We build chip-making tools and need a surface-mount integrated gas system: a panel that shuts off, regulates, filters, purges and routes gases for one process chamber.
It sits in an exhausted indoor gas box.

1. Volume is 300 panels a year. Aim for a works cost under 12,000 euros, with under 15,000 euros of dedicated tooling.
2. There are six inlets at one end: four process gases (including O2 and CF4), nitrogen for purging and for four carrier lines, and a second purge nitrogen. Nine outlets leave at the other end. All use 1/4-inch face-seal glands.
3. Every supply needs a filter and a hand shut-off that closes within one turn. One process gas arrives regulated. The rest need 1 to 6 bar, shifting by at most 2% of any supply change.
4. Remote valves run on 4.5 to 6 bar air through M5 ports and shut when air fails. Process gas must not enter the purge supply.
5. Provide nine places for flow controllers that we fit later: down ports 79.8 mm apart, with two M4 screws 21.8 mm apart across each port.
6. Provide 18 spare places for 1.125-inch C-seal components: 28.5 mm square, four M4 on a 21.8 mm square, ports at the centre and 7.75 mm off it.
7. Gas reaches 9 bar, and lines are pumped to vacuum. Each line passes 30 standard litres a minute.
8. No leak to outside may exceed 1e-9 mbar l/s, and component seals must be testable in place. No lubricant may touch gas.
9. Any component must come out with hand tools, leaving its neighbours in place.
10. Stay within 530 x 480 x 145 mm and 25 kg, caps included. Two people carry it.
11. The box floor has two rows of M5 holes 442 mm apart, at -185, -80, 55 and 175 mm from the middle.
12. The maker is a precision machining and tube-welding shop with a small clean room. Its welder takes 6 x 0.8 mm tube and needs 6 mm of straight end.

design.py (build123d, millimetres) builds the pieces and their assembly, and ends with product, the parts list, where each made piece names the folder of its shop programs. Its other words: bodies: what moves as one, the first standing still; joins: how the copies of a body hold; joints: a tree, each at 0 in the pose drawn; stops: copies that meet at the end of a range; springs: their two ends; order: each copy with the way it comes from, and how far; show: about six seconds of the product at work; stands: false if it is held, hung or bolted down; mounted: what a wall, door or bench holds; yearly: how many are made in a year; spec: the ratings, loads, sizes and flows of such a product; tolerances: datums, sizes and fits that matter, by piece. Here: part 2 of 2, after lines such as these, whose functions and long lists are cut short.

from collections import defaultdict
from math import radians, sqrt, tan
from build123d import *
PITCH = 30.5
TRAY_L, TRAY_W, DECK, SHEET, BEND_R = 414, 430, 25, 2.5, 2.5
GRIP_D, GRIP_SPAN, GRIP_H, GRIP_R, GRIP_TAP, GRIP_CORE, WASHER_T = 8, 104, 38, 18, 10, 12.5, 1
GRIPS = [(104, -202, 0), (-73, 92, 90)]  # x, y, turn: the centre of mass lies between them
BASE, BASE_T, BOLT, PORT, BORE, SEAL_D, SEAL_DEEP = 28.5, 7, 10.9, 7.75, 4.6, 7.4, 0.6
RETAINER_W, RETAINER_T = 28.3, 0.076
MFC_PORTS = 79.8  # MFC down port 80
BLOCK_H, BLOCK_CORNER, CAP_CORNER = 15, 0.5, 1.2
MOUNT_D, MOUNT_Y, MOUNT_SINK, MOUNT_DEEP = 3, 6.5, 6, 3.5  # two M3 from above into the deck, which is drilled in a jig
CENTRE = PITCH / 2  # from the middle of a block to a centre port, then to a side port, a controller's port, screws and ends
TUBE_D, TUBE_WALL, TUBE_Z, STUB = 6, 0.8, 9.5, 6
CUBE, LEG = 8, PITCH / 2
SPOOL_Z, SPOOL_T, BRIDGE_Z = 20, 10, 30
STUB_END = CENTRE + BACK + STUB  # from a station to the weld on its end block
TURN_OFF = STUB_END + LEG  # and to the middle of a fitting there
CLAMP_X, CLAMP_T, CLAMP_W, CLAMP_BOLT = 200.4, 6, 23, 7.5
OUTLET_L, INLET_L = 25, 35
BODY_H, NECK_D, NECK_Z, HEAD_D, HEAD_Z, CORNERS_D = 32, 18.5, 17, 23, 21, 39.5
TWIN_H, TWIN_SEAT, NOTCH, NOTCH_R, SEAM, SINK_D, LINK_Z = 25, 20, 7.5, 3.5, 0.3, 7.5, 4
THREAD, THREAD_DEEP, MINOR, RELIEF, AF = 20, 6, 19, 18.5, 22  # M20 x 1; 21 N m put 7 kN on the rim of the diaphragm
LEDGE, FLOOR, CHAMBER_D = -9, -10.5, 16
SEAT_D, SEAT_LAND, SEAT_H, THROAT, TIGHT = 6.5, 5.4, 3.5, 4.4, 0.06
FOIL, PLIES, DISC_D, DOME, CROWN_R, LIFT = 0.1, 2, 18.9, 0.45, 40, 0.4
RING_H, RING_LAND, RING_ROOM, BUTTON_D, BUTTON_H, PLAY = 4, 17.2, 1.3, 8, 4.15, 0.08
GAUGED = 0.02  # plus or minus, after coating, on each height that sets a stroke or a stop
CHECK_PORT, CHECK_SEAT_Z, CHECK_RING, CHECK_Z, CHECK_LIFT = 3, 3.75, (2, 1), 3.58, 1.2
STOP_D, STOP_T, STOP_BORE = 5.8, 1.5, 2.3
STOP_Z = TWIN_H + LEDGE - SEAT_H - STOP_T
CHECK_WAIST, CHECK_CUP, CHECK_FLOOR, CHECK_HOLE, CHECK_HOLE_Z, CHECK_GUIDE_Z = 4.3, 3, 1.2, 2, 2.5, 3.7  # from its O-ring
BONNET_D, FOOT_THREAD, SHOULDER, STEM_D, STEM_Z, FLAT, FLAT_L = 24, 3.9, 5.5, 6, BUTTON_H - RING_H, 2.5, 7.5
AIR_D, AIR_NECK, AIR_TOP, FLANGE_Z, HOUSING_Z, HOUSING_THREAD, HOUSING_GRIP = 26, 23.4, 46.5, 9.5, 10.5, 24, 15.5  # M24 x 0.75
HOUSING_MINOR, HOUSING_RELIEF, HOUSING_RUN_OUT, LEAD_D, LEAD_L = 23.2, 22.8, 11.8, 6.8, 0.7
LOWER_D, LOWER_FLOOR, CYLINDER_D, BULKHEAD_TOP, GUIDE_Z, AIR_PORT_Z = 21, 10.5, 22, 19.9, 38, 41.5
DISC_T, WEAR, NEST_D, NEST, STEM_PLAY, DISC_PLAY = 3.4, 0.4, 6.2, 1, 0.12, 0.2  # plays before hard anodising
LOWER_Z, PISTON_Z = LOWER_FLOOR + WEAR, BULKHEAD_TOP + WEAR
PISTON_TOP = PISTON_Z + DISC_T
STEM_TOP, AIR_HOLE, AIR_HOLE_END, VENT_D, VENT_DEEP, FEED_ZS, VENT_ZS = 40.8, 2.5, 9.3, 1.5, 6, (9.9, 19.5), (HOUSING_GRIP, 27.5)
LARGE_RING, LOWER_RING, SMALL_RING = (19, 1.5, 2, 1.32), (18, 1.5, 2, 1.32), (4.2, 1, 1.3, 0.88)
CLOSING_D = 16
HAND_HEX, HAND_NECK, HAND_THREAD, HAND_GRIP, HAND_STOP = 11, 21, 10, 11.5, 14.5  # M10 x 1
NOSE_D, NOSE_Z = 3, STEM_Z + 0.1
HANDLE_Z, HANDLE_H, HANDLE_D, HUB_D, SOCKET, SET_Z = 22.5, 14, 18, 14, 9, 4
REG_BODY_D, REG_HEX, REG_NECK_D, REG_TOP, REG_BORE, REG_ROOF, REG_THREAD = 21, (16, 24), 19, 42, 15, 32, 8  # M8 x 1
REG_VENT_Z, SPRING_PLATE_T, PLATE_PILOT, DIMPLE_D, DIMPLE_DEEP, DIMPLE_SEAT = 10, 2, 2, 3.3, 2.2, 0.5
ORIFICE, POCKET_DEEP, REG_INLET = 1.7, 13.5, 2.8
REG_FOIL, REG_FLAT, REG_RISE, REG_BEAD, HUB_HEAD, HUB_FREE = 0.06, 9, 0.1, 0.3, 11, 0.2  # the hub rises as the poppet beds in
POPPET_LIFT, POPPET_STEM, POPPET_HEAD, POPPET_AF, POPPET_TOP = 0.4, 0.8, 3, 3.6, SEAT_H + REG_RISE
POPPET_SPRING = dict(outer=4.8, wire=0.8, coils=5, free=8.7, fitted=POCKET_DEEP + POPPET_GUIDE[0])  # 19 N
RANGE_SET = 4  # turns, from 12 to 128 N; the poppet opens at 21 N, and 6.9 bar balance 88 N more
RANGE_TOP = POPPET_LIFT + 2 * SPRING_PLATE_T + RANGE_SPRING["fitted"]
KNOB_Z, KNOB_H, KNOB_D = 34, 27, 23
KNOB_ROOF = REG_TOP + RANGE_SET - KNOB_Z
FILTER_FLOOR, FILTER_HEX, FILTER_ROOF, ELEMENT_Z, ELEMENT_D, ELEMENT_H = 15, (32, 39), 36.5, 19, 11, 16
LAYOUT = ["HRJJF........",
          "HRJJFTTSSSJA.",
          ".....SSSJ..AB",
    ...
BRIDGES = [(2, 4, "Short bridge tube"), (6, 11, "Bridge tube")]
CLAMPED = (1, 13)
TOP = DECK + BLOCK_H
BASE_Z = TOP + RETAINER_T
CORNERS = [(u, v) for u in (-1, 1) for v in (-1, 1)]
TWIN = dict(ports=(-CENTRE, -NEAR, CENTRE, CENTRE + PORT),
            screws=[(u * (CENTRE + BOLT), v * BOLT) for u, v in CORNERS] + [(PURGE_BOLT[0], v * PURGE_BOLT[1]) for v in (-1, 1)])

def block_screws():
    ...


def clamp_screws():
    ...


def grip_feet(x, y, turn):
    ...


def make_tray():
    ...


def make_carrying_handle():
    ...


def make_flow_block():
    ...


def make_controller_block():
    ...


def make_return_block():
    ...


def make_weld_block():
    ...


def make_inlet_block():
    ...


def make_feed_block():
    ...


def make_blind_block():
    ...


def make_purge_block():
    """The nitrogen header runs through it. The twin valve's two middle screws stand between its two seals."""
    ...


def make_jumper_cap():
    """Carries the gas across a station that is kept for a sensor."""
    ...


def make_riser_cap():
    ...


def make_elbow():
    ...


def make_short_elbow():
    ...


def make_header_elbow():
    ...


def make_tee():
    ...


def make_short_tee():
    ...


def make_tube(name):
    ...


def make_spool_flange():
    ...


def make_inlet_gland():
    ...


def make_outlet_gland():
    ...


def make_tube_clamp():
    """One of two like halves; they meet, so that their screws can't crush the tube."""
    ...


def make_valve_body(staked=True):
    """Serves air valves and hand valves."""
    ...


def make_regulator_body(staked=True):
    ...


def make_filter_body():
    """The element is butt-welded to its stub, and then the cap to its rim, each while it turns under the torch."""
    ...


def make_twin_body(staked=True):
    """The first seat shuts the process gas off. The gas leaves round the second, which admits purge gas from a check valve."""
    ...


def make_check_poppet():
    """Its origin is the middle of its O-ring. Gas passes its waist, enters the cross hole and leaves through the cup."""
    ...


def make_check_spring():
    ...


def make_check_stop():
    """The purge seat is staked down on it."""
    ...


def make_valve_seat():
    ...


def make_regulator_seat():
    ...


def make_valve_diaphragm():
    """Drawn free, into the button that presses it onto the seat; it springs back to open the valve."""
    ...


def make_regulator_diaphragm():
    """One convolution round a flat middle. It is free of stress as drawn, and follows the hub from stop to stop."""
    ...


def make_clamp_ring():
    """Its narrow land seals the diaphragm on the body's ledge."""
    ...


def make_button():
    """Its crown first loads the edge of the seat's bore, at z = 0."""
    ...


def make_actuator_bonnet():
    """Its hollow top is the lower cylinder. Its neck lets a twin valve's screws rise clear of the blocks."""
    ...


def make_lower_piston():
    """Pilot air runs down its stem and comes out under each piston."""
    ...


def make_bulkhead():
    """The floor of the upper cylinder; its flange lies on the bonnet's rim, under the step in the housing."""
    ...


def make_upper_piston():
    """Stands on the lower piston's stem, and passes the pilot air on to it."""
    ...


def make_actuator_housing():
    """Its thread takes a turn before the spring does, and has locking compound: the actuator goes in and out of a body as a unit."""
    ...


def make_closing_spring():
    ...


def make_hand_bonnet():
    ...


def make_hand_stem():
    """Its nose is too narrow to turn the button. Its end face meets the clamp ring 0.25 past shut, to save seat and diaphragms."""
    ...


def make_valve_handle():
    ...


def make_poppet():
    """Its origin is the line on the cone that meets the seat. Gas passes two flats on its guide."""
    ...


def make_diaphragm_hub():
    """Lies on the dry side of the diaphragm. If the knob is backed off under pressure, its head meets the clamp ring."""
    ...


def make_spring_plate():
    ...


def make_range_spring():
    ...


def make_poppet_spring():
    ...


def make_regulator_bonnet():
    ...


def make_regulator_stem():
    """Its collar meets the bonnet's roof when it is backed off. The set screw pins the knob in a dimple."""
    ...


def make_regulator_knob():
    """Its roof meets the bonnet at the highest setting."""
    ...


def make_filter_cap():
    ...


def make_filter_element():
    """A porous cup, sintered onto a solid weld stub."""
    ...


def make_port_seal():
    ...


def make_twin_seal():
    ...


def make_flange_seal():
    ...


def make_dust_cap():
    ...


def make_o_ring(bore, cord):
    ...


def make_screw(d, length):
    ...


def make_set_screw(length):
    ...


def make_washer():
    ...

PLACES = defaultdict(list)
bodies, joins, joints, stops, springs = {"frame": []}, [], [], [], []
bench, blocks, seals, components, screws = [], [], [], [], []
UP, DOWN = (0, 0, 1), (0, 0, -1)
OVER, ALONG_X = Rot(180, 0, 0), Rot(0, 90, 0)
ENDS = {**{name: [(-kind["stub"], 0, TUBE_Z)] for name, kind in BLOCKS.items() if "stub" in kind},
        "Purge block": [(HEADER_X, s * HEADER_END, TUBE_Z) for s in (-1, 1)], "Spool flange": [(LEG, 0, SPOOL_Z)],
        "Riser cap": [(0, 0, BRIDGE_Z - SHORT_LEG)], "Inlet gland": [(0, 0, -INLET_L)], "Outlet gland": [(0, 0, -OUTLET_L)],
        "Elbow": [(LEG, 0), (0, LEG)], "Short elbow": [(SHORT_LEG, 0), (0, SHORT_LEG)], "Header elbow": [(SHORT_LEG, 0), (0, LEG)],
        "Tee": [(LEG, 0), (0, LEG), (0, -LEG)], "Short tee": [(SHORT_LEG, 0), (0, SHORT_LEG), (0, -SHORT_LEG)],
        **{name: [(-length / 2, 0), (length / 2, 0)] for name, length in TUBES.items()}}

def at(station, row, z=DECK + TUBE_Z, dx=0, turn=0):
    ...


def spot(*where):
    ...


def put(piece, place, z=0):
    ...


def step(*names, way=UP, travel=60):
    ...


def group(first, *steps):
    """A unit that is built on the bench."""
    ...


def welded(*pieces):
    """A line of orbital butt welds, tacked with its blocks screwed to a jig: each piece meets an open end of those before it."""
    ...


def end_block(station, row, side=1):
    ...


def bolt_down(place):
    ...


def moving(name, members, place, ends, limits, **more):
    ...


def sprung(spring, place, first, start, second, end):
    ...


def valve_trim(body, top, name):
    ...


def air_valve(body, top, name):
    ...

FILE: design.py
def hand_valve(body, top, name):
    trim, shut, foot = valve_trim(body, top, name)
    bonnet, stem, handle = put("Hand bonnet", foot), put("Hand stem", foot), put("Valve handle", foot, HANDLE_Z)
    grub = put("Handle set screw", foot * Pos(0, 0, HANDLE_Z + SET_Z) * ALONG_X, FLAT + 4)
    moving(name, [stem, handle, grub, trim[-1]], foot, [0, 360 * LIFT], [shut, [stem, bonnet]], type="screw", pitch=1)
    return [step(n) for n in (*trim, group(bonnet, step(stem, way=DOWN)), handle)] + [step(grub, way=(1, 0, 0))]


def check_valve(body, base, name):
    poppet, ring = put("Check poppet", base, CHECK_Z), put("Check O-ring", base, CHECK_Z)
    spring, stop = put("Check spring", base, CHECK_Z + CHECK_FLOOR), put("Check stop", base, STOP_Z)
    moving(name, [poppet, ring], base, [0, CHECK_LIFT], [[ring, body], [poppet, stop]], type="slide", holds_by="load")
    sprung(spring, base, name, (0, 0, CHECK_Z + CHECK_FLOOR), "frame", (0, 0, STOP_Z))
    return [step(n) for n in (group(poppet, step(ring, way=DOWN)), spring, stop)]


def regulator(body, top, name):
    foot = top * Pos(0, 0, LEDGE + REG_FOIL + RING_H)
    back, inner, floor = foot * Rot(0, 0, 90), name.replace("regulator", "poppet"), LEDGE - SEAT_H - POCKET_DEEP
    closer, poppet, ring = put("Poppet spring", top, floor), put("Poppet", top, LEDGE - SEAT_H), put("Regulator seat", top, LEDGE - SEAT_H)
    foil, hub, clamp = put("Regulator diaphragm", top, LEDGE), put("Diaphragm hub", foot, -RING_H), put("Clamp ring", foot, -RING_H)
    lower, upper = put("Spring plate", foot, POPPET_LIFT), put("Spring plate", foot * OVER, -RANGE_TOP)
    spring, bonnet = put("Range spring", foot, POPPET_LIFT + SPRING_PLATE_T), put("Regulator bonnet", foot)
    stem, knob = put("Regulator stem", back), put("Regulator knob", back, KNOB_Z)
    grub = put("Knob set screw", back * Pos(0, 0, KNOB_Z + KNOB_ROOF + SET_Z) * ALONG_X, DIMPLE_SEAT + 10)
    joins.append([ring, body, "stake"])
    sprung(foil, top, "frame", (CHAMBER_D / 2, 0, LEDGE), inner, (0, 0, LEDGE + REG_RISE))
    moving(name, [stem, knob, grub, upper], foot, [-360 * RANGE_SET, 0], [[knob, bonnet], [stem, bonnet]], type="screw", pitch=1)
    moving(inner, [hub, foil, poppet, lower], foot, [-POPPET_LIFT, 0], [[lower, clamp], [poppet, ring]], type="slide", holds_by="load")
    sprung(spring, foot, inner, (0, 0, POPPET_LIFT + SPRING_PLATE_T), name, (0, 0, RANGE_TOP - SPRING_PLATE_T))
    sprung(closer, top, "frame", (0, 0, floor), inner, (0, 0, floor + POPPET_SPRING["fitted"]))
    inside = (closer, poppet, ring, foil, hub, clamp, lower, spring, upper, group(bonnet, step(stem, way=DOWN)), knob)
    return [step(n) for n in inside] + [step(grub, way=(0, 1, 0))]


def gas_filter(body, top, name):
    element, cap = put("Filter element", top, ELEMENT_Z - BODY_H), put("Filter cap", top, -BODY_H)
    joins.extend([[element, body, "weld"], [cap, body, "weld"]])
    return [step(element), step(cap)]


ACTUATOR = ("Actuator bonnet", "Lower piston", "Bulkhead", "Upper piston", "Actuator housing")
KINDS = {"A": ("Valve body", "air", air_valve), "H": ("Valve body", "hand", hand_valve),
         "R": ("Regulator body", "regulator", regulator), "F": ("Filter body", "filter", gas_filter)}
for row, stick in enumerate(LAYOUT):
    for station, kind in enumerate(stick):
        place, pair = at(station, row, BASE_Z), stick[station:station + 2]
        if kind in KINDS:
            piece, word, fit = KINDS[kind]
            body = put(piece, place)
            components.append(group(body, *fit(body, place * Pos(0, 0, BODY_H), f"{word} {row}-{station}")))
        if kind == "J":
            components.append(put("Jumper cap", place))
        if kind not in ".TS":
            bolt_down(place)
        if len(pair) == 2 and "." not in pair and pair not in ("TT", "SS"):
            piece = "Return block" if kind == "S" else "Controller block" if "S" in pair else "Flow block"
            blocks.append(put(piece, at(station + 0.5, row, DECK)))
    if "T" in stick:
        first = stick.index("T")
        place = at(first + 0.5, row, BASE_Z)
        body = put("Twin body", place)
        seals.append(put("Twin seal", place, -RETAINER_T))
        captive = [put("Long screw", place * Pos(hole), TWIN_SEAT) for hole in TWIN["screws"]]
        check = check_valve(body, at(first + 1, row, BASE_Z), f"check {row}")
        valves = [s for n in (first, first + 1) for s in air_valve(body, at(n, row, BASE_Z + TWIN_H), f"air {row}-{n}")]
        components.append(group(body, step(*captive), *check, *valves))
    if "S" in stick:
        place = at(stick.index("S") + 1, row, BASE_Z)
        flanges = [place * Rot(0, 0, turn) * Pos(-MFC_PORTS / 2, 0) for turn in (0, 180)]
        components.append(welded(("Spool flange", flanges[0]), ("Spool tube", place * Pos(0, 0, SPOOL_Z)), ("Spool flange", flanges[1])))
        seals.extend(put("Flange seal", flange, -RETAINER_T) for flange in flanges)
        screws.append([put("Base screw", place * Pos(u * MFC_PORTS / 2, v * BOLT), BASE_T) for u, v in CORNERS])
    if "H" in stick:
        blocks.append(welded(end_block(0, row, -1), ("Inlet gland", at(0, row, dx=-STUB_END - INLET_L, turn=180) * ALONG_X)))


def outlet(row):
    return "Outlet gland", at(12, row, dx=STUB_END + OUTLET_L) * ALONG_X


# The front stick feeds nitrogen to the twin valves as purge gas and to the even lines as carrier
header = [end_block(4, 0), ("Header elbow", at(4, 0, dx=TURN_OFF, turn=90))]
for row in (2, 4, 6, 8):
    header += [("Purge block", at(5.5, row - 1, DECK)), ("Short tee" if row < 8 else "Short elbow", at(4, row, dx=TURN_OFF, turn=180)),
               ("Feed block", at(4.5, row, DECK, turn=180))]
blocks.append(welded(*header))
blocks += [welded(end_block(8, row), ("Line tube", at(9.5, row)), end_block(11, row, -1)) for row in (2, 4, 6)]
# Line 8 can be diverted to outlet 9
blocks.append(welded(end_block(8, 8), ("Short tube", at(9.5, 8, dx=-LEG)), ("Tee", at(11, 8, dx=-TURN_OFF, turn=90)),
                     ("Elbow", at(11, 9, dx=-TURN_OFF, turn=-90)), end_block(11, 8, -1), end_block(11, 9, -1)))
# The rear stick feeds purge gas to its own line and to valves 10 to 12
blocks.append(welded(end_block(4, 13), ("Tee", at(4, 13, dx=TURN_OFF, turn=-90)), ("Short tube", at(5.5, 13, dx=LEG)), end_block(7, 13, -1),
                     ("Cross tube", at(4, 11.5, dx=TURN_OFF, turn=90)), ("Elbow", at(4, 10, dx=TURN_OFF)), ("Purge tube", at(7.5, 10)),
                     ("Tee", at(11, 10, dx=-TURN_OFF, turn=90)), ("Tee", at(11, 11, dx=-TURN_OFF)),
                     ("Elbow", at(11, 12, dx=-TURN_OFF, turn=-90)), *[end_block(11, row, -1) for row in (10, 11, 12)]))
blocks.append(welded(end_block(11, 1), ("Link tube", at(11, 1, dx=TURN_OFF)), outlet(1)))
blocks += [welded(end_block(12, row), outlet(row)) for row in (2, 3, 5, 6, 7, 8)]
for row, purge, tee, elbow in ((9, 10, 90, 180), (13, 12, -90, 90)):
    blocks.append(welded(("Tee", at(11, row, dx=TURN_OFF, turn=tee)), ("Elbow", at(11, purge, dx=TURN_OFF, turn=elbow)),
                         end_block(11, row), end_block(11, purge), outlet(row)))
for near, far, tube in BRIDGES:
    high = BASE_Z + BRIDGE_Z
    components.append(welded(("Riser cap", at(12, near, BASE_Z)), ("Short elbow", at(12, near, high) * ALONG_X),
                             (tube, at(12, (near + far) / 2, high, turn=90)),
                             ("Short elbow", at(12, far, high, turn=180) * ALONG_X), ("Riser cap", at(12, far, BASE_Z))))
    blocks.append(put("Blind block", at(12.5, far, DECK, turn=180)))

fittings = []
for x, y, turn in GRIPS:
    feet = grip_feet(x, y, turn)
    fittings += [step(*[put("Washer", foot) for foot in feet]), step(put("Carrying handle", Location((x, y, DECK + WASHER_T), turn))),
                 step(*[put("Handle screw", foot * OVER, SHEET) for foot in feet], way=DOWN)]
clamps = [at(6, row, DECK, CLAMP_X) for row in CLAMPED]
order = [*bench, {"put": [put("Tray", Pos())]}, *fittings, step(*[put("Tube clamp", p) for p in clamps]), *map(step, blocks),
         step(*[put("Block screw", p, BLOCK_H - MOUNT_DEEP) for p in block_screws()], travel=20),
         step(*[put("Tube clamp", p * OVER, -2 * TUBE_Z) for p in clamps]),
         step(*[put("Clamp screw", p, 2 * TUBE_Z) for p in clamp_screws()]),
         step(*seals, travel=5), *[step(name, travel=100) for name in components],
         *[{"put": list(names), "path": [[0, 0, 12.5], [0, 1.7 * v, 0], [0, 0, 85]]} for names, (u, v) in zip(zip(*screws), CORNERS)]]
for kind, side in (("Inlet gland", -1), ("Outlet gland", 1)):
    caps = [put("Dust cap", place) for place in PLACES[kind]]
    joins += [[cap, f"{kind}-{n}", "snap"] for n, cap in enumerate(caps, 1)]
    order.append(step(*caps, way=(side, 0, 0), travel=10))


def copies(name, piece):
    return [place * piece for place in PLACES[name]]


if __name__ == "__main__":
    assembly = Compound(children=[
        *copies("Tray", make_tray()),  # Tray
        *copies("Carrying handle", make_carrying_handle()),  # Carrying handle
        *copies("Flow block", make_flow_block()),  # Flow block
        *copies("Controller block", make_controller_block()),  # Controller block
        *copies("Return block", make_return_block()),  # Return block
        *copies("Inlet block", make_inlet_block()),  # Inlet block
        *copies("Weld block", make_weld_block()),  # Weld block
        *copies("Feed block", make_feed_block()),  # Feed block
        *copies("Blind block", make_blind_block()),  # Blind block
        *copies("Purge block", make_purge_block()),  # Purge block
        *copies("Jumper cap", make_jumper_cap()),  # Jumper cap
        *copies("Riser cap", make_riser_cap()),  # Riser cap
        *copies("Elbow", make_elbow()),  # Elbow
        *copies("Short elbow", make_short_elbow()),  # Short elbow
        *copies("Header elbow", make_header_elbow()),  # Header elbow
        *copies("Tee", make_tee()),  # Tee
        *copies("Short tee", make_short_tee()),  # Short tee
        *copies("Short tube", make_tube("Short tube")),  # Short tube
        *copies("Link tube", make_tube("Link tube")),  # Link tube
        *copies("Line tube", make_tube("Line tube")),  # Line tube
        *copies("Spool tube", make_tube("Spool tube")),  # Spool tube
        *copies("Cross tube", make_tube("Cross tube")),  # Cross tube
        *copies("Purge tube", make_tube("Purge tube")),  # Purge tube
        *copies("Bridge tube", make_tube("Bridge tube")),  # Bridge tube
        *copies("Short bridge tube", make_tube("Short bridge tube")),  # Short bridge tube
        *copies("Spool flange", make_spool_flange()),  # Spool flange
        *copies("Inlet gland", make_inlet_gland()),  # Inlet gland
        *copies("Outlet gland", make_outlet_gland()),  # Outlet gland
        *copies("Tube clamp", make_tube_clamp()),  # Tube clamp
        *copies("Valve body", make_valve_body()),  # Valve body
        *copies("Twin body", make_twin_body()),  # Twin body
        *copies("Check poppet", make_check_poppet()),  # Check poppet
        *copies("Check spring", make_check_spring()),  # Check spring
        *copies("Check stop", make_check_stop()),  # Check stop
        *copies("Valve seat", make_valve_seat()),  # Valve seat
        *copies("Valve diaphragm", make_valve_diaphragm()),  # Valve diaphragm
        *copies("Clamp ring", make_clamp_ring()),  # Clamp ring
        *copies("Button", make_button()),  # Button
        *copies("Actuator bonnet", make_actuator_bonnet()),  # Actuator bonnet
        *copies("Lower piston", make_lower_piston()),  # Lower piston
        *copies("Bulkhead", make_bulkhead()),  # Bulkhead
        *copies("Upper piston", make_upper_piston()),  # Upper piston
        *copies("Closing spring", make_closing_spring()),  # Closing spring
        *copies("Actuator housing", make_actuator_housing()),  # Actuator housing
        *copies("Hand bonnet", make_hand_bonnet()),  # Hand bonnet
        *copies("Hand stem", make_hand_stem()),  # Hand stem
        *copies("Valve handle", make_valve_handle()),  # Valve handle
        *copies("Regulator body", make_regulator_body()),  # Regulator body
        *copies("Regulator seat", make_regulator_seat()),  # Regulator seat
        *copies("Poppet", make_poppet()),  # Poppet
        *copies("Poppet spring", make_poppet_spring()),  # Poppet spring
        *copies("Regulator diaphragm", make_regulator_diaphragm()),  # Regulator diaphragm
        *copies("Diaphragm hub", make_diaphragm_hub()),  # Diaphragm hub
        *copies("Spring plate", make_spring_plate()),  # Spring plate
        *copies("Range spring", make_range_spring()),  # Range spring
        *copies("Regulator bonnet", make_regulator_bonnet()),  # Regulator bonnet
        *copies("Regulator stem", make_regulator_stem()),  # Regulator stem
        *copies("Regulator knob", make_regulator_knob()),  # Regulator knob
        *copies("Filter body", make_filter_body()),  # Filter body
        *copies("Filter cap", make_filter_cap()),  # Filter cap
        *copies("Filter element", make_filter_element()),  # Filter element
        *copies("Port seal", make_port_seal()),  # Port seal
        *copies("Twin seal", make_twin_seal()),  # Twin seal
        *copies("Flange seal", make_flange_seal()),  # Flange seal
        *copies("Dust cap", make_dust_cap()),  # Dust cap
        *copies("Upper O-ring", make_o_ring(*LARGE_RING[:2])),  # Upper O-ring
        *copies("Lower O-ring", make_o_ring(*LOWER_RING[:2])),  # Lower O-ring
        *copies("Stem O-ring", make_o_ring(*SMALL_RING[:2])),  # Stem O-ring
        *copies("Check O-ring", make_o_ring(*CHECK_RING)),  # Check O-ring
        *copies("Base screw", make_screw(4, 12)),  # Base screw
        *copies("Block screw", make_screw(3, 16)),  # Block screw
        *copies("Clamp screw", make_screw(3, 25)),  # Clamp screw
        *copies("Long screw", make_screw(4, 25)),  # Long screw
        *copies("Handle screw", make_screw(5, 12)),  # Handle screw
        *copies("Handle set screw", make_set_screw(4)),  # Handle set screw
        *copies("Knob set screw", make_set_screw(10)),  # Knob set screw
        *copies("Washer", make_washer()),  # Washer
    ])


def made(material, finish, *names):
    return {name: {"folder": name.lower().replace(" ", "_"), "material": material, "finish": finish} for name in names}


def thread(male, d, pitch, z0, z1, x=0):
    return {"male": male, "d": d, "pitch": pitch, "from": [x, 0, z0], "to": [x, 0, z1]}


def gauged(*faces):
    """Faces that are gauged from the first of them, each given by a point (x, z) on it."""
    return {"features": [{"at": [x, 0, z], "place": GAUGED} for x, z in faces]}


def ledge_and_recess(top, x=0):
    return (x + RING_LAND / 2, top + LEDGE), (x + (SEAT_D + STOP_D) / 4, top + LEDGE - SEAT_H)


def every(kind, value):
    return {joint["name"]: value for joint in joints if joint["name"].startswith(kind)}


WETTED = ["Flow block", "Controller block", "Return block", "Blind block", "Jumper cap", "Valve body", "Regulator body", "Twin body",
          "Filter body", "Filter cap", "Check poppet", "Check stop", *ENDS]
C_SEAL = {"material": "stainless steel 316", "finish": "silver"}
pieces = {
    **made("stainless steel 304", "stainless", "Tray", "Carrying handle", "Tube clamp", "Clamp ring", "Actuator bonnet", "Hand bonnet", "Regulator bonnet"),
    **made("stainless steel 316L", "stainless", *WETTED),
    **made("stainless spring steel 301", "stainless", "Valve diaphragm", "Regulator diaphragm"),
    **made("nickel alloy C-22", "stainless", "Poppet"),
    **made("stainless steel 304", "stainless", "Poppet spring", "Check spring"),
    **made("stainless steel 17-4PH", "stainless", "Hand stem", "Regulator stem"),  # from bar that is sold aged
    **made("aluminium 6061-T6", "aluminium", "Actuator housing", "Lower piston", "Bulkhead", "Upper piston"),
    **made("aluminium 6061-T6", "black anodised", "Valve handle", "Regulator knob"),
    **made("PCTFE", "white plastic", "Valve seat", "Regulator seat"),
    **made("PEEK", "beige plastic", "Button"),
    **made("brass C360", "brass", "Spring plate", "Diaphragm hub"),
    **made("spring steel", "nickel", "Closing spring", "Range spring"),
    "Port seal": {"bought": "metal seal gasket 1.125 surface mount, two C-seals in a retainer", "grams": 0.85, **C_SEAL},
    "Twin seal": {"bought": "metal seal gasket 1.125 surface mount, four C-seals in a retainer", "grams": 1.75, **C_SEAL},
    "Flange seal": {"bought": "metal seal gasket 1.125 surface mount, one C-seal in a retainer", "grams": 0.35, **C_SEAL},
    "Filter element": {"bought": "porous sintered 316L filter cup 11 x 16 on a solid weld stub", "material": "stainless steel 316L",
                       "finish": "stainless", "grams": 3},
    "Dust cap": {"bought": "push-on protective cap 12.6 x 7", "material": "LDPE", "finish": "#f0f0dc plastic", "grams": 0.3},
    "Upper O-ring": {"bought": "ORING 19x1.5", "material": "rubber FKM"}, "Lower O-ring": {"bought": "ORING 18x1.5", "material": "rubber FKM"},
    "Stem O-ring": {"bought": "ORING 4.2x1", "material": "rubber FKM"}, "Check O-ring": {"bought": "ORING 2x1", "material": "rubber FKM"},
    "Base screw": {"bought": "ISO4762 M4x12", "finish": "stainless"}, "Block screw": {"bought": "ISO4762 M3x16", "finish": "stainless"},
    "Long screw": {"bought": "ISO4762 M4x25", "finish": "stainless"}, "Handle screw": {"bought": "ISO4762 M5x12", "finish": "stainless"},
    "Handle set screw": {"bought": "ISO4026 M3x4", "finish": "stainless"}, "Knob set screw": {"bought": "ISO4026 M3x10", "finish": "stainless"},
    "Clamp screw": {"bought": "ISO4762 M3x25", "finish": "stainless"}, "Washer": {"bought": "ISO7089 M5", "finish": "stainless"}}
MALE_FOOT = thread(True, THREAD, 1, 0, FOOT_THREAD)
THREADS = {
    **dict.fromkeys(("Valve body", "Regulator body"), [thread(False, THREAD, 1, BODY_H, BODY_H - THREAD_DEEP)]),
    "Twin body": [thread(False, THREAD, 1, TWIN_H, TWIN_H - THREAD_DEEP, s * PITCH / 2) for s in (-1, 1)],
    "Actuator bonnet": [MALE_FOOT, thread(True, HOUSING_THREAD, 0.75, HOUSING_GRIP, HOUSING_RUN_OUT)],
    "Actuator housing": [thread(False, HOUSING_THREAD, 0.75, HOUSING_Z, HOUSING_GRIP), thread(False, 5, 0.8, AIR_TOP, AIR_PORT_Z)],
    "Hand bonnet": [MALE_FOOT, thread(False, HAND_THREAD, 1, 0, HAND_GRIP)],
    "Hand stem": [thread(True, HAND_THREAD, 1, NOSE_Z, HAND_GRIP - 1)],
    "Regulator bonnet": [MALE_FOOT, thread(False, REG_THREAD, 1, REG_TOP, REG_ROOF)],
    "Regulator stem": [thread(True, REG_THREAD, 1, KNOB_Z + KNOB_ROOF, REG_ROOF + 2)]}
for name, cut in THREADS.items():
    pieces[name]["threads"] = cut
pieces["Valve diaphragm"]["flexible"] = pieces["Regulator diaphragm"]["flexible"] = True
pieces["Valve body"]["set"] = pieces["Regulator body"]["set"] = pieces["Twin body"]["set"] = True
TOLERANCES = {
    **dict.fromkeys(("Valve body", "Regulator body"), gauged(*ledge_and_recess(BODY_H))),
    "Twin body": gauged(*ledge_and_recess(TWIN_H, -CENTRE), *ledge_and_recess(TWIN_H, CENTRE)),
    "Valve seat": gauged(*[((THROAT + SEAT_LAND) / 4, z) for z in (0, SEAT_H)]),
    "Clamp ring": gauged(((CHAMBER_D + RING_LAND) / 4, 0), (HUB_HEAD / 2, RING_ROOM), (HUB_HEAD / 2, RING_H)),
    "Button": gauged((0, BUTTON_H)),  # over its crown
    "Actuator bonnet": gauged((CHAMBER_D / 2, 0), ((HOUSING_THREAD + AIR_D) / 4, HOUSING_Z)),
    "Lower piston": gauged(*[((AIR_HOLE + STEM_D) / 4, z) for z in (STEM_Z, PISTON_Z + NEST)]),
    "Upper piston": gauged((CLOSING_D / 2, PISTON_TOP), ((AIR_HOLE + STEM_D) / 4, PISTON_Z + NEST)),
    "Actuator housing": gauged(((HOUSING_THREAD + AIR_D) / 4, HOUSING_Z), ((CLOSING_D + CYLINDER_D) / 4, PISTON_TOP + LIFT)),
    "Hand bonnet": gauged((CHAMBER_D / 2, 0), (BUTTON_D / 2, HAND_STOP)),
    "Hand stem": gauged((0, STEM_Z), (BUTTON_D / 2, NOSE_Z), (BUTTON_D / 2, HAND_STOP - LIFT)),
    "Poppet": gauged((0, POPPET_TOP)),  # to the sealing line on its cone
    "Diaphragm hub": gauged((0, REG_RISE), ((BUTTON_D + HUB_HEAD) / 4, RING_ROOM - HUB_FREE), (0, RING_H + POPPET_LIFT))}
TWINS = [row for row, stick in enumerate(LAYOUT) if "T" in stick]
PURGING = {f"air {row}-6": LIFT for row in TWINS} | {f"air {row}-11": LIFT for row in (10, 11, 12)}
LINE_1 = {"hand 1-0": 360 * LIFT, "regulator 1-1": -360 * RANGE_SET, "poppet 1-1": -POPPET_LIFT, "air 1-5": LIFT, "air 1-11": LIFT}

product = {
    "name": "Surface-mount integrated gas system", "yearly": 300, "pieces": pieces,
    "bodies": bodies, "joins": joins, "joints": joints, "stops": stops, "springs": springs, "order": order,
    "stands": False, "mounted": ["Tray-1"], "tolerances": TOLERANCES,
    "show": [{"move": every("hand", 360 * LIFT), "seconds": 1.5},
             {"move": every("regulator", -180 * RANGE_SET) | every("poppet", -POPPET_LIFT), "seconds": 2},
             {"move": every("air", LIFT) | dict.fromkeys(PURGING, 0), "seconds": 0.5},
             {"move": {f"air {row}-5": 0 for row in TWINS}, "seconds": 0.5},
             {"move": PURGING | every("check", CHECK_LIFT), "seconds": 0.5},
             {"move": every("air", 0) | every("check", 0) | every("hand", 0), "seconds": 1}],
    "spec": {
        "bar": 10, "range_c": [-10, 60], "meets": ["N2", "Ar", "O2", "CF4"], "grams": 19900, "size": [478, TRAY_W, 128],
        "wetted": [f"{name}-1" for name in (*WETTED, "Valve seat", "Regulator seat", "Valve diaphragm", "Regulator diaphragm",
                                            "Poppet", "Poppet spring", "Check spring", "Check O-ring", "Filter element", "Port seal")],
        "mates": [["Inlet gland-1", "face seal 1/4 gland"], ["Outlet gland-1", "face seal 1/4 gland"],
                  ["Controller block-1", "MFC down port 80 base", spot(8, 1, TOP), UP],
                  ["Valve body-1", "surface mount 1.125 part"], ["Flow block-1", "surface mount 1.125 base", spot(1, 0, TOP), UP],
                  ["Actuator housing-1", "M5"]],
        "loads": [{"in": "Valve body-1", "bar": 10}, {"on": "Carrying handle-1", "newtons": 200, "way": UP}],
        "work": [{"drive": "air 1-11", "by": "fluid", "out": "air 1-11", "travel": LIFT, "rated": 270}],
        "flows": [{"of": "nitrogen", "bar": 10, "in": spot(-1.5, 1), "out": spot(13.5, 1), "open": LINE_1, "shut": LINE_1 | {"air 1-11": 0}}]},
}
